We need a foot-mounted internal gear pump for plants that move oils, resins, syrups and mild cleaning chemicals at up to 80 °C. They want at least 30 L/min of thick oil at 10 bar from a 1,150 rpm gearmotor that can put 15 N·m into the shaft. The casing gets a 15 bar pressure test. Someone will shut a valve on the delivery line one day, and the pump has to survive that by itself. Some plants also run it backwards for a while to empty the line. All wetted metal must be stainless.

It replaces pumps on existing baseplates, so these are fixed: shaft 88.9 mm above the base, 3/4 in shaft end with a 3/16 in keyway, four M10 bolts on 139.7 x 57.2 mm, and two ASME B16.5 Class 150 flanges, 1-1/2 in. One faces up and one sideways, each 101.6 mm from the shaft axis. Keep the whole thing under 450 mm long, so the motor still fits, and under 25 kg, so one person can lift it. A little weeping at the shaft is fine if it can be piped away. Plant fitters must be able to renew the shaft sealing, win back output lost to wear and get at the gears, all with the pipes still connected.

We'd build 600 a year and want each to cost us no more than about €1,200. We machine and assemble pumps here, but have no gear-cutting machine, and our fitters work with ordinary hand tools.

The designer's answer:

## What 30 L/min at 10 bar asks for

At 1,150 rpm, 30 L/min is 26 cm³ a turn with no leakage. Clearances leak, so I aim for about 34 cm³, or 39 L/min before slip.

- **Side load:** 10 bar on the rotor's full side is at most 1 MPa x 82.3 x 33 mm = 2.7 kN.
- **Thrust:** an estimated 1.4 kN, still to be tested. It can act either way, because the pump also runs backwards.
- **Torque:** pressure alone takes 1 MPa x 34,000 mm³ / 2π = 5.4 N·m. The motor can give 15 N·m, so I size for that.

## Gears that an end mill can cut

The rotor is a disc with teeth standing axially from its rim. It drives a smaller idler on a pin 10 mm off centre, and a crescent fills the space between them opposite the mesh. With 11 and 8 teeth the rotor's pitch radius is 10 x 11/3 = 36.7 mm, inside its tooth band of 32.5 to 41.1 mm. Seven or nine idler teeth would put it outside the band.

With 17 mm teeth, displacement is π x 17 x [(36.7² − 32.5²) + 1.375 x (31.1² − 26.7²)], about 34 cm³. The rotor's flanks are plain 16 mm arcs with gaps of 6.5 mm at the narrowest, so a 6 mm end mill cuts them and no gear cutter is needed.

## Layout choices

| Question | Chosen | Alternative | Why it loses |
|---|---|---|---|
| Shaft support | Carbon bush behind the rotor, ball bearing at the drive end | Rotor overhung from the drive-end bearing | A 30 mm shaft droops 2,700 x 217³ / (3 x 193,000 x 39,000) = 1.2 mm; the radial gap is 0.12 mm |
| Winning back output | Bearing housing screws in and out, moving the rotor | Shims under the head | The liquid end must be opened for every change |
| Shaft sealing | Split packing rings and a gland | Mechanical seal | It weeps less, but a plain one can't be renewed without stripping the shaft |
| Overpressure | Relief valve lying across the head | Same valve standing out along the shaft | 304 + 48 + 131 = 483 mm, over the 450 limit |
| Frame between box and bearing | Two arms with open sides | Closed 146 mm tube, 8 mm wall | Adds about 1.2 kg and hides the gland |

## Holding the rotor 0.15 mm from the head

The housing's M115 x 2 thread and notches 1/80 of a turn apart on its rim give 0.025 mm a notch. The fitter screws it in until the rotor touches the head, then backs off six notches. Two set screws against the bracket lock it.

A double-row angular contact bearing, 3205, holds the shaft in both directions. Two half rings in a shaft groove form its shoulder, so the shaft needs no large collar and slides in from the head end.

The bush carries about 2.7 kN x 217/170 = 3.45 kN, or 2.9 MPa on 30 x 40 mm. At worst the rotor droops 2,700 x 47.5² x 217 / (3 x 193,000 x 39,000) = 0.06 mm, plus 0.045 mm from bush play, 0.025 mm from the pilot's and 0.017 mm from the bearing housing's: 0.15 mm, over the 0.12 mm gap. A wider gap or closer fits must be worked out before release. The shaft is weakest at its 22 mm rotor seat: 2,700 N x 25 mm on 1,045 mm³ is 65 MPa before the keyway's effect. It reverses every turn, so fatigue governs: still to be worked out with the press fit, keyway and shoulder, which is sharp and needs a radius.

Hot stainless grows away from carbon. At 80 °C a 38 mm seat loosens by 12e-6 x 38 x 60 = 0.027 mm, so the bracket bush gets a v6 fit, at least 0.043 mm tight when cold. The idler's s6 fit, at least 0.014 mm, loses 6e-6 x 26 x 60 = 0.009 mm.

## Wetting the idler pin in both directions

The pin's load lies across the line from pin to crescent and changes sides when the pump reverses. A flat facing the crescent therefore stays clear of it both ways. A 3 mm hole from the port recess and a groove round the pin feed the flat.

## Surviving a shut valve

The spring is 19 N/mm, compressed 12 mm: 230 N. On a mean seat diameter of 16.3 mm that opens at 11 bar. The screw sets it from 6.4 to 13.8 bar. Poppet and guide stems meet before the spring closes up. While it spills, 1.1 MPa x 39 L/min = 0.7 kW heats the liquid inside the pump. How long it can stand that must be worked out, and a thermal cut-out added if need be.

## Renewing the packing in place

The box holds four 10 mm rings. On new rings the gland's nose enters by 11 mm. As set, each ring is squeezed to 9 mm and 11.5 mm remains between gland and box. Drawn back, the gland leaves 23 mm to pick out the rings. Any weep falls into a well with an M10 x 1 drain.

## Materials and processes at 600 a year

Cut from solid, the case alone needs a block of 127 x 165 x 165 mm, or 28 kg of stainless. The cost aim therefore decides for castings. It also decides for iron in the bearing housing, which stays out of the liquid; iron is also less prone than stainless to seize in the bracket's thread.

| Pieces | Material | Process | What it asks of the shape |
|---|---|---|---|
| Bracket, case, head, gland, valve body | 316 | Investment cast, machined on fits and faces | Even walls, stock on fitting faces |
| Rotor | 316 | Cast blank, turned, milled, broached, ground | Gaps wider than the cutter |
| Idler | 420 | Bar, teeth milled, hardened, ground | Root radius larger than the cutter's |
| Shaft, idler pin | 316 | Turned, milled, ground, then surface-hardened by a low-temperature process that keeps them stainless | Journals ground to final size first, as the hard layer is thin |
| Bearing housing | Grey iron | Sand cast, machined, painted | 2° draft on slots and pockets |
| End cap | C45 | Turned, drilled, painted | Lead-in for the seal |
| Two collars | 420 | Turned, hardened, ground | Cones for the seal lips |
| Poppet, guide, bonnet, valve cap | 316 | Turned from round or hexagon bar; poppet also slotted | Thread reliefs |
| Gaskets; packing washer | PTFE; 316 | Laser cut | Flat outlines |
| Half rings, valve spring | 304 | Bent or coiled wire | Stock wire |

Bought: ball bearing, carbon bushes, lip seals, packing, fibre rings, screws, nuts and washers, the rotor key, plugs and grease nipple.

## Order of assembly

1. Press the bush into the bracket; screw on the case over its gasket.
2. Press the keyed shaft into the rotor and slide both in from the head end.
3. Fit pin and idler to the head; screw it on over the second gasket.
4. Load washer, packing and gland from the drive end.
5. Fit half rings and inner collar, then screw in the housing with its bearing, seals and cap.
6. Add outer collar, tab washer and locknut.
7. Build the relief valve and screw it to the head. Set end clearance, gland and valve.

## Check against the brief

| Target | Verdict |
|---|---|
| 30 L/min at 10 bar | To be tested once the rotor's gap is settled; 39 L/min before slip |
| 15 bar casing test | To be tested; 11 MPa in the case's thinnest plain wall, under 30 MPa from pressure in the head screws |
| 15 N·m | Static strength met: about 18 MPa in the keyed drive end, 28 MPa in one rotor tooth taking it all; 316 yields at about 200 MPa, 115 in shear. Not shown to turn thick oil: its drag and the packing's must stay under 15 − 5.4 = 9.6 N·m, to be worked out for the plants' thickest |
| 80 °C | Bush fits hold by calculation; hot running to be tested |
| Stainless wetted metal | Met. The two journals are surface-hardened 316, because hard chrome would put another metal in the liquid; cost and wear to be checked |
| Shut delivery valve | Forward, from side port to top port: to be tested at full flow. **Missed in reverse**: the valve guards one direction. It needs a twin facing the other way, behind it in the same body, since its flanges fill the head's face. The twin's 36 mm barrel fits in the 53 mm of length left; its flow is to be tested too |
| Running backwards | Bearing and pin suit both directions; to be tested |
| Flanges, shaft end, shaft height, bolts | Met. B16.5 asks for flanges at least 15.9 mm thick, which 14.3 mm would miss by 1.6 mm; they are 16.5 mm, which leaves 0.6 mm for the spread of their cast backs |
| Under 450 mm | Met, 397 mm with one valve; about 433 mm with two, to be checked |
| Under 25 kg | Estimated 22.4 kg; the second valve must fit in the 2.6 kg in hand; to be weighed with it |
| Weep piped away | Met, through the drain |
| Service with pipes connected | Met; taking out the rotor also needs the coupling, locknut and half rings off |
| Ordinary hand tools | Service takes spanners, hex keys, hook and pin spanners, a packing hook and a drift for the tab washer; the press fits need a press, to be confirmed with the works |
| €1,200 | Not costed, quotes to be sought before release; castings, the iron housing and milled teeth serve it |

Trade-offs still open:

- The idler's 420 resists galling on 316 but corrodes sooner. It and the valve's fibre rings need checking against each chemical, which the plants must name; where they fail, another material is needed.
- A case bored at the top of its tolerance opens the rotor gap from 0.24 to about 0.28 mm on diameter and slips more; the output test must pass on such a case.

On the 87 mm of foot round its bolts, the loose pump's weight would lie almost over the case end, and it could tip off a bench. Two toes therefore reach 65 mm further under the case. Even if the 2.6 kg in hand all sat at the far end of the 450 mm, 232 mm past that edge, the weight would move only 2.6 x 232 / 25 = 24 mm, so the toes still hold it. The existing baseplates must have room for them: to be confirmed with the plants before release.

The model that follows still lacks the second valve: the shared body and its passages have yet to be worked out. That holds up its release, because people could be hurt.

design.py (build123d, millimetres) builds the pieces and their assembly, and ends with product, the parts list, where each made piece names the folder of its shop programs. Part 1 of 2:

FILE: design.py
"""Foot-mounted internal gear pump: packed shaft, flanged ports at 90 degrees, relief valve on the head."""
import cmath
from functools import cache
from math import cos, hypot, radians, sin, sqrt, tan

from build123d import *


# Places along the shaft, from the centre of the ports
AXIS_H = 88.9
SHAFT_X, DISC_X, GLAND_X, JOINT_X = -304, -248.5, -163, -47.5
GASKET_T, SQUEEZE = 0.5, 0.09  # PTFE sheet, and what the screws take off it
GAP = GASKET_T - SQUEEZE
CASE_FRONT, CASE_BACK = JOINT_X + GAP, 30.5
MESH_ANGLE, KEY_ANGLE, DISC_ANGLE = 45, -25, 26  # from the side port toward the top port

# Gears: 11 round-flanked rotor teeth drive 8 idler teeth, 34 cm3 a turn
ROTOR_TEETH, IDLER_TEETH, OFFSET, TOOTH_L = 11, 8, 10, 17
RATIO = ROTOR_TEETH / IDLER_TEETH
TOOTH_CIRCLE, TOOTH_D, BACKLASH = 80, 16, 0.24
CASE_BORE, TIP_PLAY, CRESCENT_PLAY, END_PLAY, PILOT_PLAY = 82.5, 0.24, 0.4, 0.15, 0.05
ROTOR_D, ROTOR_BORE, ROTOR_DISC, HUB_D, HUB_L = CASE_BORE - TIP_PLAY, 65, 16, 40, 8.5
ROTOR_L = HUB_L + ROTOR_DISC + TOOTH_L
ROTOR_X = TOOTH_L / 2 - ROTOR_L
IDLER_D, IDLER_L = ROTOR_D - 2 * OFFSET, TOOTH_L - 0.04
PILOT_D = CASE_BORE - PILOT_PLAY
PIN_D, PIN_L, PIN_SEAT, PRESS, EDGE = 20, 40, 24, 0.025, 0.5  # pin and rotor are pressed at H7/r6
OIL_D, OIL_DEEP, OIL_NECK, OIL_GROOVE_R = 3, 0.8, 17.6, 2.5  # a hole and a groove flood the pin's flat, which faces the crescent, clear of the load in both senses

# Carbon bushes, DIN 1850-4, in H7 seats, on journals of surface-hardened 316
BUSH_BORE, BRACKET_BORE, BUSH_L, BUSH_STOP, IDLER_BORE, IDLER_BUSH_L = 30, 38, 40, 35, 26, 15
BRACKET_PRESS, IDLER_PRESS, BUSH_PLAY = 0.07, 0.04, 0.07  # the 316 seat grows more with heat, so its fit is tighter
JOURNAL_D, PIN_JOURNAL = (d - BUSH_PLAY for d in (BUSH_BORE, PIN_D))
LEAD_D, LEAD_L = 0.7, 1.2  # lead-in of the seats for bushes and lip seals

FLANGE_D, FLANGE_T, FLANGE_PCD, FLANGE_HOLE, FLANGE_EDGE = 127, 16.5, 98.4, 16, 1.2
PORT_H, PORT_D, NECK_D = 101.6, 38, 56
WAIST_OFF, MOUTH = 2.5, 1  # the waist is thinner away from the ports; the pilots' lead-in
RIM_D, RIM_L, WAIST_D, SADDLE_W, BLEND = 121, 18, 99, 65, 3
SCREWS, SCREW_PCD, SCREW_D, SCREW_L, SCREW_HOLE, SCREW_TAP = 8, 106, 8, 20, 9, 13
PLUG_D, PLUG_L, PLUG_H, PLUG_OUT, PLUG_BOSS = 10, 8, 47, 43, 17  # M10x1 gauge ports

# Bracket, along x from its joint face
RING_D, RING_FRONT, RING_BACK = 146, -188, -153.5
ARM_W, WINDOW_TOP, WINDOW_BOTTOM, POST_T = 50, 53.5, -57, 11
WELL_L, WELL_W, WELL_DEEP = 61, 38, 13
DRAIN_X, DRAIN_Z = -128, -66  # M10x1 for a drain line, at the well's floor on the far side
BOX_FRONT, BOX_AF, RAMP_X, FLARE_X, RAMP_H, FLARE_AF, FLARE_FLAT = -84, 74, -35.5, -15.5, 31, 78, 54
BRACKET_T, RIB_T, CREST_H, CREST_X = 8.5, 8, 41.5, -42.5
LUG_L, LUG_H, LUG_OUT, SLOT_NECK, SLOT_HEAD, SLOT_X, SLOT_L = 25.5, 30, 53.5, 9, 14, -75, 7
FOOT_X, FOOT_L, FOOT_W, FOOT_T, FOOT_HOLE, FOOT_PITCH = -81.5, 87, 171.5, 14.3, 12, (57.2, 139.7)
SKIRT_X, SKIRT_R, SKIRT_T, SKIRT_W = -131.5, 38.5, 8, 110
ARCH_W, ARCH_H = 90, FOOT_T - SKIRT_T  # the foot stands on its two ends
TOE_L, TOE_W, TOE_T, TOE_Y = 65, 30, 10, 65  # two toes under the case keep the loose pump from tipping
BOX_BORE, BOX_FLOOR, BOX_LEAD, PILOT_L = 54, -31, 1.5, 12
BARREL_THREAD, BARREL_PITCH, BARREL_PILOT, BARREL_PLAY = 115, 2, 112, 0.12
RING_THREAD_L, RING_GROOVE_W, RING_SEAT_L = 16.5, 5, 35
NIPPLE_D, NIPPLE_BOSS, NIPPLE_R, NIPPLE_TAP = 6, 12, 74, 8
NIPPLE_X = RING_FRONT + RING_THREAD_L + RING_GROOVE_W / 2

# Gland and packing
GLAND_D, GLAND_T, EAR_D, BOLT_PITCH, BOLT_L, DISH_D, DISH_DEEP = 74, 20, 19, 90, 55, 60, 12
NOSE_D, NOSE_L, GLAND_BORE = BOX_BORE - 0.3, 26.5, 31
RINGS, WASHER_D, WASHER_T = 4, BOX_BORE - 0.6, 2
PACKING_X = GLAND_X + GLAND_T + NOSE_L
RING_T = (JOINT_X + BOX_FLOOR - WASHER_T - PACKING_X) / RINGS  # rings 10 high, squeezed a tenth; on new ones the nose is 11 in the box and the nuts are full

# Bearing housing, along z from its face; one notch sets the rotor by 0.025
DISC_D, DISC_T, FACE_D, FACE_STEP, DRAFT = 146, 10.5, 116, 0.6, 2
NOTCHES, NOTCH_DEEP = 80, 1.8
SPANNER_W, SPANNER_R, SPANNER_DEEP = 13, 42, 11
POCKET_R, POCKET_W, POCKET_ARC, POCKET_DEEP = 43.5, 11, 58, 12.5
REAR_POCKET = 41, 17, 25  # radius, width, depth
DISC_PCD, DISC_HOLE, DISC_HOLES, DISC_HOLE_ANGLE = 132, 6.5, 6, 15
SET_D, LOCK_L, LOCK_ANGLE, CAP_SET_L, CAP_SET_Z = 6, 16, 45, 12, 5.5
HOUSING_L, BARREL_FROM, BARREL_TO, PILOT_FROM, GROOVE_D, GREASE_D = 46.5, 14.5, 28.5, 38.5, 111, 3.5
CAP_D, CAP_PITCH, CAP_L, CAP_BORE, CAP_HOLE, CAP_PCD = 55, 1.5, 13, 36, 4, 42
CAP_THREAD_L, CAP_RELIEF, CAP_MINOR, SEAL_Z, WEB_D = 10.5, 3, 53.4, 39, 44
BEARING_BORE, BEARING_D, BEARING_W, RACE_D, RACE_PLAY = 25, 52, 20.6, 33.6, 0.01  # 3205, whose two rows hold the rotor both ways; slid onto a g6 seat and clamped
SEAL_BORE, SEAL_D, SEAL_W, SEAL_PRESS, LIP_GRIP = 35, 47, 7, 0.25, 1  # DIN 3760
CONE_D, CONE_L = 32, 3.5  # the collars' lead-in for the lips, to DIN 3760
BEARING_X = DISC_X + CAP_L
OUTER_COLLAR_L, INNER_COLLAR_L, WIRE_D, HALF_RING_ARC = 16.75, 12.4, 2, 170
NUT_D, NUT_T, NUT_PITCH, NUT_SLOT, TAB_D, TAB_T, TAB_W, TABS = 38, 7, 1.5, 5, 42, 1.25, 4.6, 13  # KM5 and MB5
TAB_X = BEARING_X - OUTER_COLLAR_L - TAB_T
WIRE_X = BEARING_X + BEARING_W + INNER_COLLAR_L - 1.5 * WIRE_D

# Shaft, along z from its drive end: 3/4 in with a 3/16 in keyway
DRIVE_D, DRIVE_L, KEYWAY_W, KEYWAY_L, KEYWAY_DEEP = 19.04, 40.5, 4.76, 35, 2.7
THREAD_END, RELIEF_D, RELIEF_W, STEP_Z, SEAT_D = 53, 22.5, 3, 112, 22
SHOULDER_Z = ROTOR_X - SHAFT_X
SHAFT_L = SHOULDER_Z + HUB_L + ROTOR_DISC - 0.3
CENTRE_D, TAB_WAY_DEEP, KEY_W, KEY_L, KEY_DEEP, KEY_HUB = 6, 2.2, 6, 20, 3.5, 2.8  # DIN 6885 key
KEY_Z = (SHOULDER_Z + SHAFT_L) / 2

# Head, along z from the face that the gears run on
HEAD_X = TOOTH_L / 2 + END_PLAY
HEAD_PILOT, HEAD_T = CASE_BACK + GAP - HEAD_X, 9
CRESCENT_L, HORN_X, LAND_W, LAND_D, RECESS_DEEP, PAD_T = TOOTH_L - 0.05, -6, 30, 40, 12, 8
HOLLOW_X, HOLLOW, HOLLOW_FLOOR = -20, (28, 24, 6), 8  # cored out behind the crescent
CRESCENT_D = ROTOR_BORE - CRESCENT_PLAY
HEAD_L = HEAD_PILOT + HEAD_T + PAD_T

# Relief valve, set to 11 bar and settable from 6.4 to 13.8, along y toward its cap
VALVE_X, VALVE_H, VALVE_T, VALVE_D, VALVE_TAIL_D, VALVE_TAIL, VALVE_WAIST, VALVE_END = 4, 27, 8, 36, 28, -43, -14, 47
LEG_PITCH, LEG_D, LEG_BORE, LEG_PAD, WAY_D, SEAT_Y, SEAT_EDGE = 56, 23, 15, 28, 16, -1, 0.3
VALVE_SCREW, VALVE_SCREW_L, VALVE_PITCH, VALVE_HOLE, VALVE_EAR, VALVE_TAP = 6, 16, 54, 6.6, 14, 10
CHAMBER_D, CHAMBER_TAP, FINE_PITCH, BONNET_THREAD, BONNET_IN, BONNET_AF, BONNET_HEX, BONNET_BORE = 25.5, 17, 1.5, 27, 13, 32, 8, 19
SPIGOT_D, SPIGOT_L, UNDERCUT, UNDERCUT_W, BONNET_DEEP, HOOD_AF, HOOD_L, HOOD_DEEP, HOOD_TAP = 18, 10, 2.2, 2.5, 18, 22, 30, 26.5, 14
BONNET_SEAL, HOOD_SEAL = (27, 32, 2), (18, 22, 1.5)  # DIN 7603
POPPET_D, POPPET_T, LEGS_L, LEGS_BORE, LEGS_SLOT, STEM_D, STEM_L, LIFT = 20, 4, 16, 11, 6, 11.8, 25, 7
SPRING_D, SPRING_WIRE, SPRING_COILS, SPRING_L, SPRING_FREE = 18, 2.8, 8, 40, 52  # 19 N/mm, 230 N on the seat
GUIDE_T, GUIDE_STEM, ADJUSTER_L = 4, SPRING_L - STEM_L - LIFT, 25
ADJUSTER_PITCH, SET_IN, SET_OUT = 1.25, 3, 5  # in until head and nut land on the bonnet, which leaves a lift of 4; out until the guide meets it

UP = (Align.CENTER, Align.CENTER, Align.MIN)
DOWN = (Align.CENTER, Align.CENTER, Align.MAX)
PORTS = (Plane.XY, Plane.XZ)


def half(points):
    """Half of a turned section, from (diameter, z) points."""
    Polygon(*[(d / 2, z) for d, z in points], align=None)


def turned(outside, inside=None):
    """A turned body between two outlines that both run up z."""
    with BuildPart() as body:
        with BuildSketch(Plane.XZ):
            half(outside + (inside or [(0, outside[0][1]), (0, outside[-1][1])])[::-1])
        revolve(axis=Axis.Z)
    return body.part


def rod(d, length, edge=EDGE):
    return [(d - 2 * edge, 0), (d, edge), (d, length - edge), (d - 2 * edge, length)]


def bore(d, length, edge=0.3):
    return [(d + 2 * edge, 0), (d, edge), (d, length - edge), (d + 2 * edge, length)]


def ring(inside, outside, length):
    with BuildPart() as part:
        Cylinder(outside / 2, length, align=UP)
        Hole(inside / 2)
    return part.part


def tapped(d, pitch, thread, drilled=None):
    """A blind tapped hole, down from the current locations."""
    core, drilled = round(d - pitch + 0.01, 1), drilled or thread + 1.5 * pitch
    point = core / 2 * tan(radians(31))
    add(turned([(0, -drilled - point), (core, -drilled), (core, -thread), (d, -thread), (d, 0)], [(0, 0)]), mode=Mode.SUBTRACT)


def screw_circle():
    return PolarLocations(SCREW_PCD / 2, SCREWS, 180 / SCREWS)


def octagon(across, flat, top=None):
    """Flat on four sides and cut across the corners; top lowers the upper flat."""
    a, f = across / 2, flat / 2
    top = top or a
    side = [(f, -a), (a, -f), (a, f), (a + f - top, top)]
    Polygon(*side, *[(-y, z) for y, z in side[::-1]], align=None)


def oval(d, ear, pitch):
    """A two-bolt flange: its flanks touch both the centre and the ears."""
    lean = (d - ear) / pitch
    normal = Vector(lean, sqrt(1 - lean**2))
    a, b = normal * d / 2, Vector(pitch / 2, 0) + normal * ear / 2
    Circle(d / 2)
    with GridLocations(pitch, 0, 2, 1):
        Circle(ear / 2)
    Polygon((b.X, b.Y), (a.X, a.Y), (-a.X, a.Y), (-b.X, b.Y), (-b.X, -b.Y), (-a.X, -a.Y), (a.X, -a.Y), (b.X, -b.Y), align=None)


def drip_well():
    with BuildPart() as well:
        with BuildSketch(Plane.XY.offset(WINDOW_BOTTOM)), Locations(((RING_BACK + BOX_FRONT) / 2, 0)):
            RectangleRounded(WELL_L, WELL_W, 5)
        extrude(amount=-WELL_DEEP)
        fillet(well.edges().group_by(Axis.Z)[0], BLEND)
    return well.part


@cache
def bracket_body():
    flat, floor = BOX_AF * tan(radians(22.5)), FOOT_T - AXIS_H
    post_back, foot_front, foot_back = BOX_FRONT + POST_T, FOOT_X - FOOT_L / 2, FOOT_X + FOOT_L / 2
    with BuildPart() as frame:  # two arms and their posts
        with BuildSketch(Plane.YZ.offset(RING_BACK)):
            Circle(RING_D / 2)
            Rectangle(ARM_W, -floor + 1, align=(Align.CENTER, Align.MAX))
            Rectangle(ARM_W, 2 * AXIS_H, mode=Mode.INTERSECT)
        extrude(amount=post_back - RING_BACK)
        fillet([e for e in frame.edges() if e.bounding_box().max.Z > RING_D / 4 and e.center().X > RING_BACK + 1], 2)
        with BuildSketch(Plane.XZ) as window:
            Polygon((RING_BACK, WINDOW_BOTTOM), (BOX_FRONT, WINDOW_BOTTOM), (BOX_FRONT, WINDOW_TOP), (RING_BACK, WINDOW_TOP), align=None)
            fillet(window.vertices().group_by(Axis.X)[-1], BLEND)
        extrude(amount=ARM_W, both=True, mode=Mode.SUBTRACT)
    with BuildPart() as foot:
        with BuildSketch(Plane.XY.offset(-AXIS_H)), Locations((FOOT_X, 0)):
            RectangleRounded(FOOT_L, FOOT_W, 4)
        extrude(amount=FOOT_T)
        fillet(foot.edges().group_by(Axis.Z)[-1], 1.5)
    with BuildPart() as apron:  # the skirt's flat part, which flares into the foot
        with BuildSketch(Plane.XY.offset(floor)) as plan:
            with Locations((SKIRT_X, 0)):
                Rectangle(FOOT_X - SKIRT_X, SKIRT_W, align=(Align.MIN, Align.CENTER))
            with Locations((FOOT_X, 0)):
                Rectangle(FOOT_L / 2 - EDGE, FOOT_PITCH[1], align=(Align.MAX, Align.CENTER))
            fillet(plan.vertices().group_by(Axis.X)[1].sort_by(Axis.Y)[1:3], 2 * BLEND)
        extrude(amount=-SKIRT_T)
        sides = apron.edges().filter_by(Plane.XY).filter_by_position(Axis.X, SKIRT_X + 0.1, foot_front + 1)
        fillet(sides, BLEND)
    with BuildPart() as skirt:  # sweeps up from the foot to the bearing ring
        with BuildSketch(Plane.YZ.offset(SKIRT_X)), Locations((0, floor - SKIRT_T / 2)):
            RectangleRounded(SKIRT_W, SKIRT_T, BLEND)
        revolve(axis=Axis((SKIRT_X, 0, floor + SKIRT_R), (0, 1, 0)), revolution_arc=90)
        add(apron.part)
        with Locations(Plane.YZ.offset(RING_FRONT)):
            Cylinder(RING_D / 2, RING_BACK - RING_FRONT, align=UP)
        fillet(skirt.edges(Select.NEW), BLEND + 1)
        with Locations(Plane.XZ * Pos(NIPPLE_X, 0)):
            Cylinder(NIPPLE_BOSS / 2, NIPPLE_R, align=DOWN)
    with BuildPart() as lugs:
        with BuildSketch(Plane.XZ), Locations((BOX_FRONT + LUG_L / 2, 0)):
            RectangleRounded(LUG_L, LUG_H, 2.5)
        extrude(amount=LUG_OUT, both=True)
        fillet(lugs.edges().group_by(Axis.Y)[0] + lugs.edges().group_by(Axis.Y)[-1], 1)
        with BuildSketch(Plane.XZ.offset(BOX_AF / 2), Plane.XZ.offset(-LUG_OUT)):  # T-slots for the bolt heads
            with Locations((SLOT_X, 0)):
                Rectangle(SLOT_L, SLOT_HEAD, align=(Align.MIN, Align.CENTER))
                Rectangle(SLOT_X - BOX_FRONT, SLOT_NECK, align=(Align.MAX, Align.CENTER))
        extrude(amount=LUG_OUT - BOX_AF / 2, mode=Mode.SUBTRACT)
    with BuildPart() as body:
        with BuildSketch(Plane.YZ.offset(BOX_FRONT), Plane.YZ.offset(RAMP_X)):
            octagon(BOX_AF, flat)
        with BuildSketch(Plane.YZ.offset(FLARE_X)):  # the top dips under the screws' sockets
            octagon(BOX_AF, flat, RAMP_H)
        with BuildSketch(Plane.YZ.offset(-BRACKET_T)):
            octagon(FLARE_AF, FLARE_FLAT)
        loft(ruled=True)
        with BuildSketch(Plane.YZ):
            Circle(RIM_D / 2)
        extrude(amount=-BRACKET_T)
        fillet(body.edges().filter_by(GeomType.LINE).filter_by_position(Axis.X, -BRACKET_T - 0.1, -BRACKET_T + 0.1), 1.5)
        chamfer(body.edges().filter_by(GeomType.CIRCLE).sort_by(SortBy.LENGTH)[-2:].sort_by(Axis.X)[0], 0.5)
        with BuildSketch(Plane.XZ):  # web to the foot, and the rib on top
            Polygon((post_back - 1, 0), (post_back - 1, BLEND - AXIS_H), (foot_back, BLEND - AXIS_H), (-BRACKET_T / 2, -RIM_D / 2 + 1),
                    (-BRACKET_T / 2, BOX_AF / 2 - 1), (RAMP_X, BOX_AF / 2 - 1), align=None)
        extrude(amount=RIB_T / 2, both=True)
        with BuildSketch(Plane.XZ):  # raised land on top of the box
            Polygon((post_back - 1, BOX_AF / 2), (RAMP_X, BOX_AF / 2), (CREST_X, CREST_H), (post_back - 1, CREST_H), align=None)
        extrude(amount=flat / 2, both=True)
        add(frame.part)
        fillet([e for e in body.edges(Select.NEW) if e.geom_type == GeomType.LINE and abs(e.center().X - post_back) < 0.1 and e.center().Z > floor], 2)
        add(foot.part)
        fillet([e for e in body.edges(Select.NEW) if abs(e.center().Z - floor) < 0.1 and e.length > 10], 2)
        add([skirt.part, lugs.part])
        with BuildSketch(Plane.XY.offset(-AXIS_H)), Locations((foot_back + TOE_L, TOE_Y), (foot_back + TOE_L, -TOE_Y)):
            RectangleRounded(TOE_L + 2 * BLEND, TOE_W, BLEND, align=(Align.MAX, Align.CENTER))
        extrude(amount=TOE_T)
        add(drip_well(), mode=Mode.SUBTRACT)
        with BuildSketch(Plane.YZ), Locations((0, -AXIS_H)):
            RectangleRounded(ARCH_W, 2 * ARCH_H, BLEND)
        extrude(amount=RING_FRONT, mode=Mode.SUBTRACT)
    return body.part


RING_GROOVE = RING_FRONT + RING_THREAD_L
BUSH_SEAT = [(BUSH_STOP, PILOT_L - BUSH_L), (BRACKET_BORE, PILOT_L - BUSH_L), (BRACKET_BORE, PILOT_L - LEAD_L), (BRACKET_BORE + LEAD_D, PILOT_L)]
DRAIN = Plane((DRAIN_X, ARM_W / 2, DRAIN_Z), z_dir=(0, 1, 0))
DRAIN_TAP = (ARM_W - WELL_W) / 2 + BLEND


def make_bracket():
    groove_d, seat_end = BARREL_THREAD + 1, RING_FRONT + RING_SEAT_L
    with BuildPart() as bracket:
        add(bracket_body())
        with Locations(Plane.YZ):
            add(turned([(PILOT_D, 0), (PILOT_D, PILOT_L - 1), (PILOT_D - 2, PILOT_L)]))
            add(turned([(BARREL_THREAD, RING_FRONT), (BARREL_THREAD, RING_GROOVE), (groove_d, RING_GROOVE), (groove_d, RING_GROOVE + RING_GROOVE_W),
                        (BARREL_PILOT, RING_GROOVE + RING_GROOVE_W), (BARREL_PILOT, seat_end)]), mode=Mode.SUBTRACT)
            add(turned([(BOX_BORE + 2 * BOX_LEAD, BOX_FRONT), (BOX_BORE, BOX_FRONT + BOX_LEAD), (BOX_BORE, BOX_FLOOR), (BUSH_STOP, BOX_FLOOR), *BUSH_SEAT]), mode=Mode.SUBTRACT)
            with screw_circle():
                Cylinder(SCREW_HOLE / 2, BRACKET_T, align=DOWN, mode=Mode.SUBTRACT)
        with Locations((FOOT_X, 0, FOOT_T - AXIS_H)), GridLocations(*FOOT_PITCH, 2, 2):
            CounterSinkHole(FOOT_HOLE / 2, FOOT_HOLE / 2 + EDGE, FOOT_T, 90)
        with Locations(DRAIN):
            tapped(PLUG_D, 1, DRAIN_TAP)
        with Locations(Plane((NIPPLE_X, NIPPLE_R, 0), z_dir=(0, 1, 0))):
            tapped(NIPPLE_D, 1, NIPPLE_TAP, NIPPLE_R - BARREL_PILOT / 2)
    return bracket.part


PLUG_PLANES = (Plane((0, PLUG_OUT, PLUG_H), z_dir=(0, 1, 0)), Plane((0, -PLUG_H, -PLUG_OUT), z_dir=(0, 0, -1)))

@cache
def case_body():
    length = CASE_BACK - CASE_FRONT
    with BuildPart() as waist:  # what is left out between the rims and the port saddles
        with BuildSketch(Plane.YZ.offset(CASE_FRONT + RIM_L)):
            Circle(RIM_D / 2 + 2 * BLEND)
            with PolarLocations(WAIST_OFF, 1, 180 - MESH_ANGLE):
                Circle(WAIST_D / 2, mode=Mode.SUBTRACT)
            Rectangle(SADDLE_W, RIM_D, align=(Align.CENTER, Align.MIN), mode=Mode.SUBTRACT)
            Rectangle(RIM_D, SADDLE_W, align=(Align.MAX, Align.CENTER), mode=Mode.SUBTRACT)
        extrude(amount=length - 2 * RIM_L)
        fillet([e for e in waist.edges() if min(hypot(v.Y, v.Z) for v in e.vertices()) < RIM_D / 2], BLEND)
    with BuildPart() as body:
        with BuildSketch(Plane.YZ.offset(CASE_FRONT)):
            Circle(RIM_D / 2)
        extrude(amount=length + RIM_L)
        for port in PORTS:
            with BuildSketch(Plane(port.origin, port.z_dir, port.x_dir)) as neck:
                back = PORT_H - FLANGE_T
                Polygon((0, 0), (0, NECK_D / 2), (back, NECK_D / 2), (back, FLANGE_D / 2), (PORT_H, FLANGE_D / 2), (PORT_H, 0), align=None)
                fillet(neck.vertices().group_by(Axis.X)[1].sort_by(Axis.Y)[0], BLEND + 1)
                chamfer(neck.vertices().group_by(Axis.Y)[-1], FLANGE_EDGE)
            revolve(axis=Axis((0, 0, 0), port.z_dir))
        fillet([e for e in body.edges().filter_by(GeomType.BSPLINE)], BLEND + 1)
        with Locations(Plane.YZ.offset(CASE_BACK)):
            Cylinder(RIM_D / 2 + BLEND + 2, RIM_L, align=UP, mode=Mode.SUBTRACT)
        add(waist.part, mode=Mode.SUBTRACT)
        with Locations(*PLUG_PLANES):
            Cylinder(PLUG_BOSS / 2, PLUG_OUT, align=DOWN)
    return body.part

def make_case():
    with BuildPart() as case:
        add(case_body())
        with Locations(Plane.YZ.offset(CASE_FRONT)):
            add(turned(bore(CASE_BORE, CASE_BACK - CASE_FRONT, MOUTH)), mode=Mode.SUBTRACT)
        with Locations(*[port.offset(PORT_H) for port in PORTS]):
            Hole(PORT_D / 2, PORT_H)
            with PolarLocations(FLANGE_PCD / 2, 4, 45):
                CounterSinkHole(FLANGE_HOLE / 2, FLANGE_HOLE / 2 + 1, FLANGE_T + 1, 90)
        with Locations(Plane.YZ.offset(CASE_BACK), -Plane.YZ.offset(CASE_FRONT)), screw_circle():
            tapped(SCREW_D, 1.25, SCREW_TAP)
        with Locations(*PLUG_PLANES):
            tapped(PLUG_D, 1, PLUG_L + 3, PLUG_OUT - PORT_D / 4)
    return case.part


def valve_face():
    """Outline of the joint between head and valve: a flange round each passage, and a bar between them."""
    with GridLocations(0, LEG_PITCH, 1, 2):
        oval(LEG_PAD, VALVE_EAR, VALVE_PITCH)
    Rectangle(VALVE_EAR, LEG_PITCH)


def valve_screws():
    return GridLocations(VALVE_PITCH, LEG_PITCH, 2, 2)


def crescent(stock=0):
    Circle(CRESCENT_D / 2 + stock)
    with Locations((OFFSET, 0)):
        Circle((IDLER_D + TIP_PLAY) / 2 - stock, mode=Mode.SUBTRACT)
    with Locations((HORN_X, 0)):
        Rectangle(RIM_D, RIM_D, align=(Align.MIN, Align.CENTER), mode=Mode.SUBTRACT)


def head_hollow():
    with BuildPart() as hollow:
        with BuildSketch(Plane.XY.offset(HOLLOW_FLOOR)), Locations((HOLLOW_X, 0)):
            RectangleRounded(*HOLLOW)
        extrude(amount=2 * HEAD_L)
        fillet(hollow.edges().group_by(Axis.Z)[0], BLEND)
    return hollow.part


@cache
def head_body(stock=0):
    with BuildPart() as body:
        with BuildSketch(Plane.XZ):
            pilot = PILOT_D + 2 * stock
            half([(0, -stock), (pilot - 2 * EDGE, -stock), (pilot, EDGE - stock), (pilot, HEAD_PILOT - stock), (RIM_D, HEAD_PILOT - stock),
                  (RIM_D, HEAD_L - PAD_T - 1), (RIM_D - 2, HEAD_L - PAD_T), (0, HEAD_L - PAD_T)])
        revolve(axis=Axis.Z)
        with BuildSketch(Plane.XY.offset(HEAD_PILOT + 1)), Locations((VALVE_X, 0)):
            valve_face()
        extrude(amount=HEAD_T + PAD_T + stock - 1)
        fillet(body.edges(Select.NEW), 1)
        with BuildSketch():
            crescent(stock)
        extrude(amount=-CRESCENT_L - stock)
        with BuildSketch(Plane.XY.offset(-stock)) as recesses:  # inlet and outlet, either side of the sealing land
            with Locations((HORN_X, 0)):
                Rectangle(RIM_D, RIM_D, align=(Align.MIN, Align.CENTER))
                Rectangle(RIM_D, LAND_W, align=(Align.MIN, Align.CENTER), mode=Mode.SUBTRACT)
            with Locations((OFFSET, 0)):
                Circle(LAND_D / 2, mode=Mode.SUBTRACT)
            fillet(recesses.vertices().filter_by_position(Axis.X, HORN_X, PILOT_D / 2).filter_by_position(Axis.Y, -LAND_W, LAND_W), 2)
        extrude(amount=RECESS_DEEP + stock, mode=Mode.SUBTRACT)
        with Locations((VALVE_X, 0)), GridLocations(0, LEG_PITCH, 1, 2):
            Hole(WAY_D / 2)
        add(head_hollow(), mode=Mode.SUBTRACT)
    return body.part


OIL_HOLE = Plane((OFFSET, LAND_D / 2, RECESS_DEEP / 2), z_dir=(0, 1, 0))


def make_head():
    with BuildPart() as head:
        add(head_body())
        with Locations((OFFSET, 0)):
            Cylinder(PIN_D / 2, PIN_SEAT, align=UP, mode=Mode.SUBTRACT)
        with Locations(OIL_HOLE):
            Cylinder(OIL_D / 2, LAND_D / 2, align=DOWN, mode=Mode.SUBTRACT)
        with screw_circle():
            Hole(SCREW_HOLE / 2)
        with PolarLocations(SCREW_PCD / 2, 2):  # tapped for jacking screws
            Hole(VALVE_SCREW / 2)
        with Locations((VALVE_X, 0, HEAD_L)), valve_screws():
            tapped(VALVE_SCREW, 1, VALVE_TAP)
    return head.part


def rotor_teeth(stock=0):
    with PolarLocations(TOOTH_CIRCLE / 2, ROTOR_TEETH, 180 / ROTOR_TEETH):
        Circle(TOOTH_D / 2 + stock)
    Circle(ROTOR_D / 2 + 2 * stock, mode=Mode.INTERSECT)
    Circle(ROTOR_BORE / 2 - 2 * stock, mode=Mode.SUBTRACT)


ROTOR_BACK = [(HUB_D - 2, 0), (HUB_D, 1), (HUB_D, HUB_L), (ROTOR_D - 2 * EDGE, HUB_L), (ROTOR_D, HUB_L + EDGE), (ROTOR_D, HUB_L + ROTOR_DISC)]
ROTOR_SEAT = [(SEAT_D + 2, 0), (SEAT_D, 1), (SEAT_D, HUB_L + ROTOR_DISC)]


def make_rotor():
    with BuildPart() as rotor:
        add(turned(ROTOR_BACK, ROTOR_SEAT))
        with BuildSketch(Plane.XY.offset(HUB_L + ROTOR_DISC)):
            rotor_teeth()
        extrude(amount=TOOTH_L)
        Box(SEAT_D / 2 + KEY_HUB, KEY_W, ROTOR_L, align=(Align.MIN, Align.CENTER, Align.MIN), mode=Mode.SUBTRACT)
    return rotor.part


def flank(turn):
    """Where a rotor tooth touches the idler, that many degrees past full mesh, in the idler's own frame."""
    tooth = cmath.rect(TOOTH_CIRCLE / 2, radians(turn))
    toward = OFFSET * RATIO / (RATIO - 1) - tooth  # the normal passes through the pitch point
    touch = tooth + (TOOTH_D + BACKLASH) / 2 * toward / abs(toward)
    return (touch - OFFSET) * cmath.rect(1, -radians(turn * RATIO))


def idler_arcs():
    """One pitch of the idler, anticlockwise from a tooth's corner, as arcs through three points."""
    tip = min((k / 100 for k in range(4000, 8000)), key=lambda turn: abs(abs(flank(turn)) - IDLER_D / 2))
    side = [flank(turn) for turn in (3.5, 5.5, 7.5, 10, 13, 20, 32, 50)] + [cmath.rect(IDLER_D / 2, cmath.phase(flank(tip)))]
    pitch = cmath.rect(1, radians(360 / IDLER_TEETH))
    points = side[::-1] + [flank(0)] + [p.conjugate() for p in side] + [IDLER_D / 2 * pitch**0.5, side[-1] * pitch]
    return [[p * pitch**0.5 for p in points[k:k + 3]] for k in range(0, len(points) - 1, 2)]


def make_idler():
    arcs = idler_arcs()
    with BuildPart() as idler:
        with BuildSketch():
            with BuildLine():
                for tooth in range(IDLER_TEETH):
                    for arc in arcs:
                        points = [p * cmath.rect(1, radians(tooth * 360 / IDLER_TEETH)) for p in arc]
                        ThreePointArc(*[(p.real, p.imag) for p in points])
            make_face()
        extrude(amount=IDLER_L)
        add(turned([(IDLER_BORE, 0), (IDLER_BORE, IDLER_L - LEAD_L), (IDLER_BORE + LEAD_D, IDLER_L)]), mode=Mode.SUBTRACT)
    return idler.part


WIRE_Z = WIRE_X - SHAFT_X
CENTRE_DEEP = CENTRE_D / 2 / tan(radians(30))


def shaft_outline(stock=0):
    """stock: what is left on the diameter of the ground seats."""
    drive, race, journal, seat = (d + stock for d in (DRIVE_D, BEARING_BORE - RACE_PLAY, JOURNAL_D, SEAT_D + PRESS))
    return [(drive - 1, 0), (drive, 0.5), (drive, DRIVE_L), (BEARING_BORE - 3, DRIVE_L), (BEARING_BORE, DRIVE_L + 1.5), (BEARING_BORE, THREAD_END),
            (race, THREAD_END + RELIEF_W), (race, STEP_Z), (journal, STEP_Z + 8), (journal, SHOULDER_Z), (seat, SHOULDER_Z), (seat, SHAFT_L - 1), (seat - 1, SHAFT_L)]


# Keyways: width, floor from the axis, and the two ends along the shaft
KEYWAYS = [(KEYWAY_W, DRIVE_D / 2 - KEYWAY_DEEP, -KEYWAY_W, KEYWAY_L), (NUT_SLOT, BEARING_BORE / 2 - TAB_WAY_DEEP, DRIVE_L - NUT_SLOT, THREAD_END + RELIEF_W),
           (KEY_W, SEAT_D / 2 - KEY_DEEP, KEY_Z - KEY_L / 2, KEY_Z + KEY_L / 2)]


def make_shaft():
    with BuildPart() as shaft:
        add(turned(shaft_outline(), [(CENTRE_D, 0), (0, CENTRE_DEEP), (0, SHAFT_L - CENTRE_DEEP), (CENTRE_D, SHAFT_L)]))
        with Locations((0, 0, THREAD_END)):
            add(ring(RELIEF_D, JOURNAL_D, RELIEF_W), mode=Mode.SUBTRACT)
        with Locations((0, 0, WIRE_Z)):
            Torus(BEARING_BORE / 2, WIRE_D / 2, mode=Mode.SUBTRACT)
        for width, floor, start, end in KEYWAYS:
            with BuildSketch(Plane.YZ.offset(floor)), Locations((0, (start + end) / 2)):
                SlotOverall(end - start, width, rotation=90)
            extrude(amount=KEY_W, mode=Mode.SUBTRACT)
    return shaft.part


def disc_recesses():
    """Four spanner slots in the housing's face, and four pockets from each side."""
    with BuildPart() as slot:
        with BuildSketch(), Locations((SPANNER_R, 0)):
            RectangleRounded(DISC_D / 2, SPANNER_W, 2.5, align=(Align.MIN, Align.CENTER))
        extrude(amount=SPANNER_DEEP, taper=DRAFT)
    with BuildPart() as pockets:
        for plane, radius, width, deep in ((Plane.XY, POCKET_R, POCKET_W, POCKET_DEEP), (-Plane.XY.offset(HOUSING_L), *REAR_POCKET)):
            with BuildSketch(plane) as outline:
                Circle(radius + width / 2)
                Circle(radius - width / 2, mode=Mode.SUBTRACT)
                rise = DISC_D * tan(radians(POCKET_ARC / 2))
                Polygon((0, 0), (DISC_D, -rise), (DISC_D, rise), align=None, mode=Mode.INTERSECT)
                fillet(outline.vertices(), BLEND)
            extrude(amount=deep, taper=DRAFT)
        fillet(pockets.faces().filter_by(Axis.Z).sort_by(Axis.Z)[1:3].edges(), 2)
    return [Rot(0, 0, a) * slot.part for a in range(0, 360, 90)] + [Rot(0, 0, a) * p for a in range(45, 360, 90) for p in pockets.solids()]


DISC_FRONT_D = DISC_D - 2 * DISC_T * tan(radians(DRAFT))
DISC_FACE = [(FACE_D, 0), (FACE_D + 2 * FACE_STEP, FACE_STEP), (DISC_FRONT_D, FACE_STEP)]
BARREL = [(DISC_D, DISC_T), (GROOVE_D, DISC_T), (GROOVE_D, BARREL_FROM), (BARREL_THREAD, BARREL_FROM), (BARREL_THREAD, BARREL_TO - 1.5), (BARREL_PILOT - BARREL_PLAY, BARREL_TO), (GROOVE_D, BARREL_TO), (GROOVE_D, PILOT_FROM),
          (BARREL_PILOT - BARREL_PLAY, PILOT_FROM), (BARREL_PILOT - BARREL_PLAY, HOUSING_L - 1), (BARREL_PILOT - 2, HOUSING_L)]
BEARING_SEAT = [(CAP_MINOR, CAP_THREAD_L + CAP_RELIEF), (BEARING_D, CAP_THREAD_L + CAP_RELIEF + LEAD_L), (BEARING_D, CAP_L + BEARING_W), (WEB_D, CAP_L + BEARING_W)]
SEAL_SEAT = [(WEB_D, SEAL_Z), (SEAL_D, SEAL_Z), (SEAL_D, HOUSING_L - LEAD_L), (SEAL_D + LEAD_D, HOUSING_L)]  # open to the rear; the grease enters through the web
NOTCH_ANGLES = [a for a in ((k + 0.5) * 360 / NOTCHES for k in range(NOTCHES)) if 7 < a % 90 < 83]
GREASE_Z = (CAP_L + BEARING_W + SEAL_Z) / 2


def radial(angle, r, z):
    return Rot(0, 0, angle) * Plane.YZ.offset(r).location * Pos(0, z)


def make_bearing_housing():
    thread = [(CAP_D + 1, 0), (CAP_D, 0.5), (CAP_D, CAP_THREAD_L), (CAP_D + 1, CAP_THREAD_L), (CAP_D + 1, CAP_THREAD_L + CAP_RELIEF)]
    with BuildPart() as housing:
        add(turned(DISC_FACE + BARREL, thread + BEARING_SEAT + SEAL_SEAT))
        add(disc_recesses(), mode=Mode.SUBTRACT)
        with Locations(*[Rot(0, 0, a) * Pos(DISC_FRONT_D / 2, 0, 0) for a in NOTCH_ANGLES]):
            Cone(NOTCH_DEEP + FACE_STEP, 0, NOTCH_DEEP + FACE_STEP, rotation=(0, 0, 10), align=UP, mode=Mode.SUBTRACT)
        with PolarLocations(DISC_PCD / 2, DISC_HOLES, -DISC_HOLE_ANGLE):
            Hole(DISC_HOLE / 2)
        with PolarLocations(DISC_PCD / 2, 2, -LOCK_ANGLE):
            Hole(SET_D / 2)
        with Locations(*[radial(a, CAP_D / 4, CAP_SET_Z) for a in (0, 180)]):
            Cylinder(SET_D / 2, SPANNER_R, align=UP, mode=Mode.SUBTRACT)
        with Locations(radial(180, 0, GREASE_Z)):
            Cylinder(GREASE_D / 2, DISC_D / 2, align=UP, mode=Mode.SUBTRACT)
    return housing.part


CAP_OUTSIDE = rod(CAP_D, CAP_L, 1)
CAP_INSIDE = [(CAP_BORE, 0), (CAP_BORE, CAP_L - SEAL_W - 0.5), (SEAL_D, CAP_L - SEAL_W - 0.5), (SEAL_D, CAP_L - LEAD_L), (SEAL_D + LEAD_D, CAP_L)]
CAP_HOLE_DEEP = 3


def make_end_cap():
    with BuildPart() as cap:
        add(turned(CAP_OUTSIDE, CAP_INSIDE))
        with Locations(-Plane.XY), PolarLocations(CAP_PCD / 2, 2):  # for a pin spanner
            add(turned([(0, -CAP_HOLE_DEEP - CAP_HOLE / 2 * tan(radians(31))), (CAP_HOLE, -CAP_HOLE_DEEP), (CAP_HOLE, 0)], [(0, 0)]), mode=Mode.SUBTRACT)
    return cap.part


GLAND_L = GLAND_T + NOSE_L
DISH = [(DISH_D, 0), (GLAND_BORE, DISH_DEEP)]
NOSE = [(NOSE_D, GLAND_T), (NOSE_D, GLAND_L - EDGE), (NOSE_D - 2 * EDGE, GLAND_L)]


def make_gland():
    with BuildPart() as gland:
        with BuildSketch():
            oval(GLAND_D, EAR_D, BOLT_PITCH)
        extrude(amount=GLAND_T)
        add(turned(NOSE))
        add(turned(DISH + [(GLAND_BORE, GLAND_L)]), mode=Mode.SUBTRACT)
        with GridLocations(BOLT_PITCH, 0, 2, 1):
            Hole(SCREW_HOLE / 2)
    return gland.part


# Small round pieces, as outside and inside outlines
COLLAR_BORE, COLLAR_RECESS = BEARING_BORE + 0.05, BEARING_BORE + WIRE_D + 0.2
OUTER_COLLAR = rod(SEAL_BORE, OUTER_COLLAR_L)[:2] + [(SEAL_BORE, OUTER_COLLAR_L - CONE_L), (CONE_D, OUTER_COLLAR_L)], bore(COLLAR_BORE, OUTER_COLLAR_L)
INNER_COLLAR = ([(CONE_D, 0), (SEAL_BORE, CONE_L)] + rod(SEAL_BORE, INNER_COLLAR_L)[2:],
                bore(COLLAR_BORE, INNER_COLLAR_L)[:2] + [(COLLAR_BORE, INNER_COLLAR_L - 2 * WIRE_D), (COLLAR_RECESS, INNER_COLLAR_L - 2 * WIRE_D), (COLLAR_RECESS, INNER_COLLAR_L)])
PIN = rod(PIN_JOURNAL, PIN_L, 1)[:2] + [(PIN_JOURNAL, PIN_L - PIN_SEAT), (PIN_D + PRESS, PIN_L - PIN_SEAT)] + rod(PIN_D + PRESS, PIN_L, 1)[2:]
OIL_GROOVE_Z = PIN_L - PIN_SEAT + OIL_HOLE.origin.Z
SEAT_TOP = (POPPET_D - WAY_D) / 2
POPPET_BACK = SEAT_TOP + POPPET_T
POPPET = [(WAY_D - 1.2, -LEGS_L), (WAY_D - 0.2, EDGE - LEGS_L), (WAY_D - 0.2, -0.1), (POPPET_D, SEAT_TOP), (POPPET_D, POPPET_BACK), (STEM_D, POPPET_BACK),
          (STEM_D, POPPET_BACK + STEM_L - 1), (STEM_D - 2, POPPET_BACK + STEM_L)]
GUIDE = [(STEM_D - 2, -GUIDE_STEM), (STEM_D, 1 - GUIDE_STEM), (STEM_D, 0), (BONNET_BORE - 0.4, 0), (BONNET_BORE - 0.4, GUIDE_T - EDGE), (BONNET_BORE - 1.4, GUIDE_T)]
BONNET_TOP = BONNET_IN + BONNET_HEX
BONNET_L = BONNET_TOP + SPIGOT_L
BONNET_LAND, SPIGOT_LAND = BONNET_IN - BONNET_SEAL[2] + EDGE, BONNET_TOP + HOOD_SEAL[2] - EDGE  # full-size necks centre the sealing rings
LEGS_DEEP = LEGS_L - EDGE


def make_outer_collar():
    return turned(*OUTER_COLLAR)


def make_inner_collar():
    return turned(*INNER_COLLAR)


def make_idler_pin():
    with BuildPart() as pin:
        add(turned(PIN))
        with Locations((0, 0, OIL_GROOVE_Z)):
            Torus(OIL_NECK / 2 + OIL_GROOVE_R, OIL_GROOVE_R, mode=Mode.SUBTRACT)
        split(bisect_by=Plane.XZ.offset(OIL_DEEP - PIN_D / 2))
    return pin.part


def make_half_ring():
    with BuildPart() as wire:
        with BuildSketch(Plane.XZ), Locations((BEARING_BORE / 2, 0)):
            Circle(WIRE_D / 2)
        revolve(axis=Axis.Z, revolution_arc=HALF_RING_ARC)
    return wire.part


def make_packing_washer():
    return ring(GLAND_BORE, WASHER_D, WASHER_T)


def make_case_gasket():
    with BuildPart() as gasket:
        add(ring(CASE_BORE + 2 * MOUTH + 0.5, RIM_D - 1, GASKET_T))
        with screw_circle():
            Hole(SCREW_HOLE / 2)
    return gasket.part


def make_valve_gasket():
    with BuildPart() as gasket:
        with BuildSketch():
            Circle(LEG_PAD / 2)
            SlotCenterToCenter(VALVE_PITCH, VALVE_EAR - 2)  # narrow ears put the screws' force round the passage
        extrude(amount=GASKET_T)
        Hole(WAY_D / 2)
        with GridLocations(VALVE_PITCH, 0, 2, 1):
            Hole(VALVE_HOLE / 2)
    return gasket.part


VALVE_AXIS = Plane((0, 0, VALVE_H), (1, 0, 0), (0, 1, 0))
THROAT_END = -(LEG_PITCH + WAY_D) / 2 - 1

@cache
def valve_casting(stock=0):
    with BuildPart() as barrel:
        add(turned([(VALVE_TAIL_D, VALVE_TAIL), (VALVE_TAIL_D, VALVE_WAIST), (VALVE_D, SEAT_Y - 4), (VALVE_D, VALVE_END + stock)]))
        fillet(barrel.edges().sort_by(Axis.Z)[0], 6)
    with BuildPart() as body:
        with BuildSketch(Plane.XY.offset(-stock)):
            valve_face()
        extrude(amount=VALVE_T + stock)
        with GridLocations(0, LEG_PITCH, 1, 2):
            Cylinder(LEG_D / 2, VALVE_H, align=UP)
        fillet(body.edges().filter_by(GeomType.CIRCLE).filter_by(lambda e: e.radius == LEG_D / 2).group_by(Axis.Z)[0], 2)
        with Locations(VALVE_AXIS):
            add(barrel.part)
    return body.part


def make_valve_body():
    thread_end = VALVE_END - CHAMBER_TAP
    with BuildPart() as body:
        add(valve_casting())
        with Locations(VALVE_AXIS):
            add(turned([(WAY_D, THROAT_END), (WAY_D, SEAT_Y), (WAY_D + 2 * SEAT_EDGE, SEAT_Y + SEAT_EDGE), (CHAMBER_D, SEAT_Y + SEAT_EDGE),
                        (CHAMBER_D, thread_end), (BONNET_THREAD, thread_end), (BONNET_THREAD, VALVE_END)]), mode=Mode.SUBTRACT)
        with Locations((0, 0, VALVE_H)), GridLocations(0, LEG_PITCH, 1, 2):
            Cylinder(LEG_BORE / 2, VALVE_H, align=DOWN, mode=Mode.SUBTRACT)
        with valve_screws():
            Hole(VALVE_HOLE / 2)
    return body.part


def make_poppet():
    with BuildPart() as poppet:
        add(turned(POPPET))
        with Locations((0, 0, -LEGS_L)):  # four legs guide it in the throat
            Cylinder(LEGS_BORE / 2, LEGS_DEEP, align=UP, mode=Mode.SUBTRACT)
            with PolarLocations(0, 2, angular_range=180):
                Box(POPPET_D, LEGS_SLOT, LEGS_DEEP, align=UP, mode=Mode.SUBTRACT)
    return poppet.part


def make_spring_guide():
    return turned(GUIDE)

def make_valve_spring():
    return ring(SPRING_D - 2 * SPRING_WIRE, SPRING_D, SPRING_L)


def hexagon(across, height, edge=30):
    """A hexagon with its corners turned off."""
    corner = across / cos(radians(30))
    drop = (corner - across + 1) / 2 * tan(radians(edge))
    with BuildPart() as part:
        with BuildSketch():
            RegularPolygon(corner / 2, 6)
        extrude(amount=height)
        add(turned([(across, 0), (corner + 1, drop), (corner + 1, height - drop), (across, height)]), mode=Mode.INTERSECT)
    return part.part


def make_bonnet():
    with BuildPart() as bonnet:
        add(turned([(BONNET_THREAD - 2, 0), (BONNET_THREAD, 1), (BONNET_THREAD, BONNET_IN), (SPIGOT_D, BONNET_TOP), (SPIGOT_D, BONNET_L - 1), (SPIGOT_D - 2, BONNET_L)]))
        for size, z in ((BONNET_THREAD, BONNET_LAND - UNDERCUT_W), (SPIGOT_D, SPIGOT_LAND)):
            with Locations((0, 0, z)):
                add(ring(size - UNDERCUT, BONNET_AF, UNDERCUT_W), mode=Mode.SUBTRACT)
        with Locations((0, 0, BONNET_IN)):
            add(hexagon(BONNET_AF, BONNET_HEX))
        Cylinder(BONNET_BORE / 2, BONNET_DEEP, align=UP, mode=Mode.SUBTRACT)
        Hole(SCREW_D / 2)
    return bonnet.part


def make_valve_cap():
    with BuildPart() as cap:
        add(hexagon(HOOD_AF, HOOD_L))
        Cylinder((SPIGOT_D - FINE_PITCH) / 2, HOOD_DEEP, align=UP, mode=Mode.SUBTRACT)
        Cylinder(SPIGOT_D / 2, HOOD_TAP, align=UP, mode=Mode.SUBTRACT)
    return cap.part


# Bought parts
def make_hex_screw(d, length, across, head):
    with BuildPart() as screw:
        add(hexagon(across, head))
        Cylinder(d / 2, length, align=DOWN)
        chamfer(screw.edges().sort_by(Axis.Z)[0], 0.6)
    return screw.part


def make_hex_nut(d, across, height):
    with BuildPart() as nut:
        add(hexagon(across, height))
        Hole(d / 2)
    return nut.part


def make_set_screw(d, length, key):
    with BuildPart() as screw:
        with Locations((0, 0, -length)):
            add(turned(rod(d, length, 0.6)))
        with BuildSketch():
            RegularPolygon(key / 2, 6, major_radius=False)
        extrude(amount=-key, mode=Mode.SUBTRACT)
    return screw.part


def make_locknut():
    with BuildPart() as nut:
        add(turned([(NUT_D - 1, 0), (NUT_D, 0.5), (NUT_D, NUT_T - 1.7), (32, NUT_T)], bore(BEARING_BORE, NUT_T, 0.7)))
        with PolarLocations(NUT_D / 2, 4):
            Box(4, NUT_SLOT, NUT_T, align=UP, mode=Mode.SUBTRACT)
    return nut.part


def make_tab_washer():
    with BuildPart() as washer:
        with BuildSketch(Plane.XZ):
            half([(30, 0), (32, 0), (TAB_D - 1, -1.8), (TAB_D, TAB_T - 1.9), (32.5, TAB_T), (30, TAB_T)])
        tab = revolve(axis=Axis.Z, revolution_arc=12, mode=Mode.PRIVATE)
        add([Rot(0, 0, k * 360 / TABS - 6) * tab for k in range(TABS) if k != TABS - 2])
        add(ring(BEARING_BORE + 0.1, 32, TAB_T))
        with Locations((BEARING_BORE / 2, 0)):  # tongue in the shaft
            Box(4, TAB_W, TAB_T, align=UP)
        with Locations(Rot(0, 0, -720 / TABS) * Pos(NUT_D / 2, 0, TAB_T)):  # the tab that is bent into the nut
            Box(TAB_T, TAB_W, NUT_T, align=(Align.MAX, Align.CENTER, Align.MAX))
            Box(4, TAB_W, TAB_T, align=(Align.MAX, Align.CENTER, Align.MAX))
    return washer.part


def make_lip_seal():
    d, w, case = SEAL_BORE, SEAL_W, SEAL_D + SEAL_PRESS
    return turned([(SEAL_D - 1, 0), (case, 0.7), (case, w - 0.7), (SEAL_D - 1, w)], [(d + 3, 0), (d + 3, 2), (d - LIP_GRIP, 5), (d + 3, 6.6), (d + 5, 6.6), (d + 5, 2), (SEAL_D - 5, 2), (SEAL_D - 4, w)])


def make_bush(inside, seat, length, press):
    """As bought: the press fit closes its bore to size."""
    return turned(rod(seat + press, length), bore(inside + press, length))


def make_key():
    with BuildPart() as key:
        with BuildSketch():
            SlotOverall(KEY_L, KEY_W, rotation=90)
        extrude(amount=KEY_W)
    return key.part


def make_grease_nipple():
    with BuildPart() as nipple:
        add(turned([(NIPPLE_D, -5.5), (NIPPLE_D, 3), (4.9, 4.4), (4.9, 5.8), (6.5, 6.8), (6.5, 7.9), (3.2, 10.5)]))
        add(hexagon(7, 3))
    return nipple.part


def on_shaft(x, angle=0):
    """z along the shaft from x on, with the piece's own x turned from the side port toward the top."""
    return Plane((x, 0, AXIS_H), (0, -cos(radians(angle)), sin(radians(angle))), (1, 0, 0)).location


def male(d, pitch, start, end):
    return {"male": True, "d": d, "pitch": pitch, "from": start, "to": end}


def female(d, pitch, start, end):
    return {**male(d, pitch, start, end), "male": False}


if __name__ == "__main__":
    flip = Rot(180, 0, 0)
    case, bracket = Pos(0, 0, AXIS_H), Pos(JOINT_X, 0, AXIS_H)
    shaft, disc, head = on_shaft(SHAFT_X, KEY_ANGLE), on_shaft(DISC_X, DISC_ANGLE), on_shaft(HEAD_X, MESH_ANGLE)
    idler = head * Pos(OFFSET, 0, -(TOOTH_L + END_PLAY + IDLER_L) / 2) * Rot(0, 0, (MESH_ANGLE - KEY_ANGLE) * RATIO)
    valve = head * Pos(VALVE_X, 0, HEAD_L + GAP)
    barrel = valve * VALVE_AXIS.location
    spring_y = SEAT_Y + POPPET_BACK
    bonnet_y = VALVE_END + BONNET_SEAL[2] - BONNET_IN
    ears = [Pos(s * BOLT_PITCH / 2, 0) for s in (1, -1)]
    screw, seal, gasket = make_hex_screw(SCREW_D, SCREW_L, 13, 5.3), make_lip_seal(), make_case_gasket()
    assembly = Compound(children=[
        bracket * make_bracket(),  # Bracket-1
        case * make_case(),  # Case-1
        head * make_head(),  # Head-1
        *[on_shaft(x - SQUEEZE / 2) * gasket for x in (JOINT_X, CASE_BACK)],  # Case gasket
        *[on_shaft(JOINT_X - BRACKET_T) * at * flip * screw for at in screw_circle()],  # Case screw
        *[on_shaft(CASE_BACK + GAP + HEAD_T) * at * screw for at in screw_circle()],  # Case screw
        *[case * plane.location * make_set_screw(PLUG_D, PLUG_L, 5) for plane in PLUG_PLANES],  # Pipe plug
        on_shaft(JOINT_X + PILOT_L - BUSH_L) * make_bush(BUSH_BORE, BRACKET_BORE, BUSH_L, BRACKET_PRESS),  # Bracket bushing-1
        head * Pos(OFFSET, 0, PIN_SEAT - PIN_L) * Rot(0, 0, 90) * make_idler_pin(),  # Idler pin-1
        idler * make_idler(),  # Idler-1
        idler * Pos(0, 0, (IDLER_L - IDLER_BUSH_L) / 2) * make_bush(PIN_D, IDLER_BORE, IDLER_BUSH_L, IDLER_PRESS),  # Idler bushing-1
        on_shaft(ROTOR_X, KEY_ANGLE) * make_rotor(),  # Rotor-1
        shaft * make_shaft(),  # Shaft-1
        shaft * radial(0, SEAT_D / 2 - KEY_DEEP, KEY_Z) * make_key(),  # Rotor key-1
        on_shaft(JOINT_X + BOX_FLOOR - WASHER_T) * make_packing_washer(),  # Packing washer-1
        *[on_shaft(PACKING_X + k * RING_T) * ring(JOURNAL_D, BOX_BORE, RING_T) for k in range(RINGS)],  # Packing ring
        on_shaft(GLAND_X) * make_gland(),  # Gland-1
        *[on_shaft(JOINT_X + SLOT_X) * ear * make_hex_screw(SCREW_D, BOLT_L, 13, 5.3) for ear in ears],  # Gland bolt
        *[on_shaft(GLAND_X) * ear * flip * ring(8.4, 16, 1.6) for ear in ears],  # Gland washer
        *[on_shaft(GLAND_X - 1.6) * ear * flip * Rot(0, 0, 15) * make_hex_nut(SCREW_D, 13, 6.8) for ear in ears],  # Gland nut
        disc * make_bearing_housing(),  # Bearing housing-1
        on_shaft(DISC_X) * make_end_cap(),  # End cap-1
        on_shaft(BEARING_X) * ring(RACE_D + 0.4, BEARING_D, BEARING_W),  # Bearing outer ring-1
        on_shaft(BEARING_X) * ring(BEARING_BORE, RACE_D, BEARING_W),  # Bearing inner ring-1
        *[on_shaft(x) * flip * seal for x in (BEARING_X - 0.5, DISC_X + SEAL_Z + SEAL_W)],  # Lip seal
        *[disc * Rot(0, 0, a - LOCK_ANGLE) * Pos(DISC_PCD / 2, 0, JOINT_X + RING_FRONT - DISC_X - LOCK_L) * flip * make_set_screw(SET_D, LOCK_L, 3) for a in (0, 180)],  # Housing set screw
        *[disc * radial(a, CAP_D / 2 + CAP_SET_L, CAP_SET_Z) * make_set_screw(SET_D, CAP_SET_L, 3) for a in (0, 180)],  # Cap set screw
        bracket * Plane((NIPPLE_X, NIPPLE_R, 0), z_dir=(0, 1, 0)).location * make_grease_nipple(),  # Grease nipple-1
        *[on_shaft(WIRE_X, a) * Rot(0, 0, -HALF_RING_ARC / 2) * make_half_ring() for a in (0, 180)],  # Half ring
        on_shaft(BEARING_X + BEARING_W) * make_inner_collar(),  # Inner collar-1
        on_shaft(TAB_X + TAB_T) * make_outer_collar(),  # Outer collar-1
        on_shaft(TAB_X, KEY_ANGLE) * make_tab_washer(),  # Tab washer-1
        on_shaft(TAB_X - NUT_T, KEY_ANGLE + 720 / TABS) * make_locknut(),  # Locknut-1
        *[valve * at * Pos(0, 0, SQUEEZE / 2 - GASKET_T) * make_valve_gasket() for at in GridLocations(0, LEG_PITCH, 1, 2)],  # Valve gasket
        valve * make_valve_body(),  # Valve body-1
        *[valve * at * Pos(0, 0, VALVE_T) * make_hex_screw(VALVE_SCREW, VALVE_SCREW_L, 10, 4) for at in valve_screws()],  # Valve screw
        barrel * Pos(0, 0, SEAT_Y) * make_poppet(),  # Poppet-1
        barrel * Pos(0, 0, spring_y) * make_valve_spring(),  # Valve spring-1

        barrel * Pos(0, 0, spring_y + SPRING_L) * make_spring_guide(),  # Spring guide-1
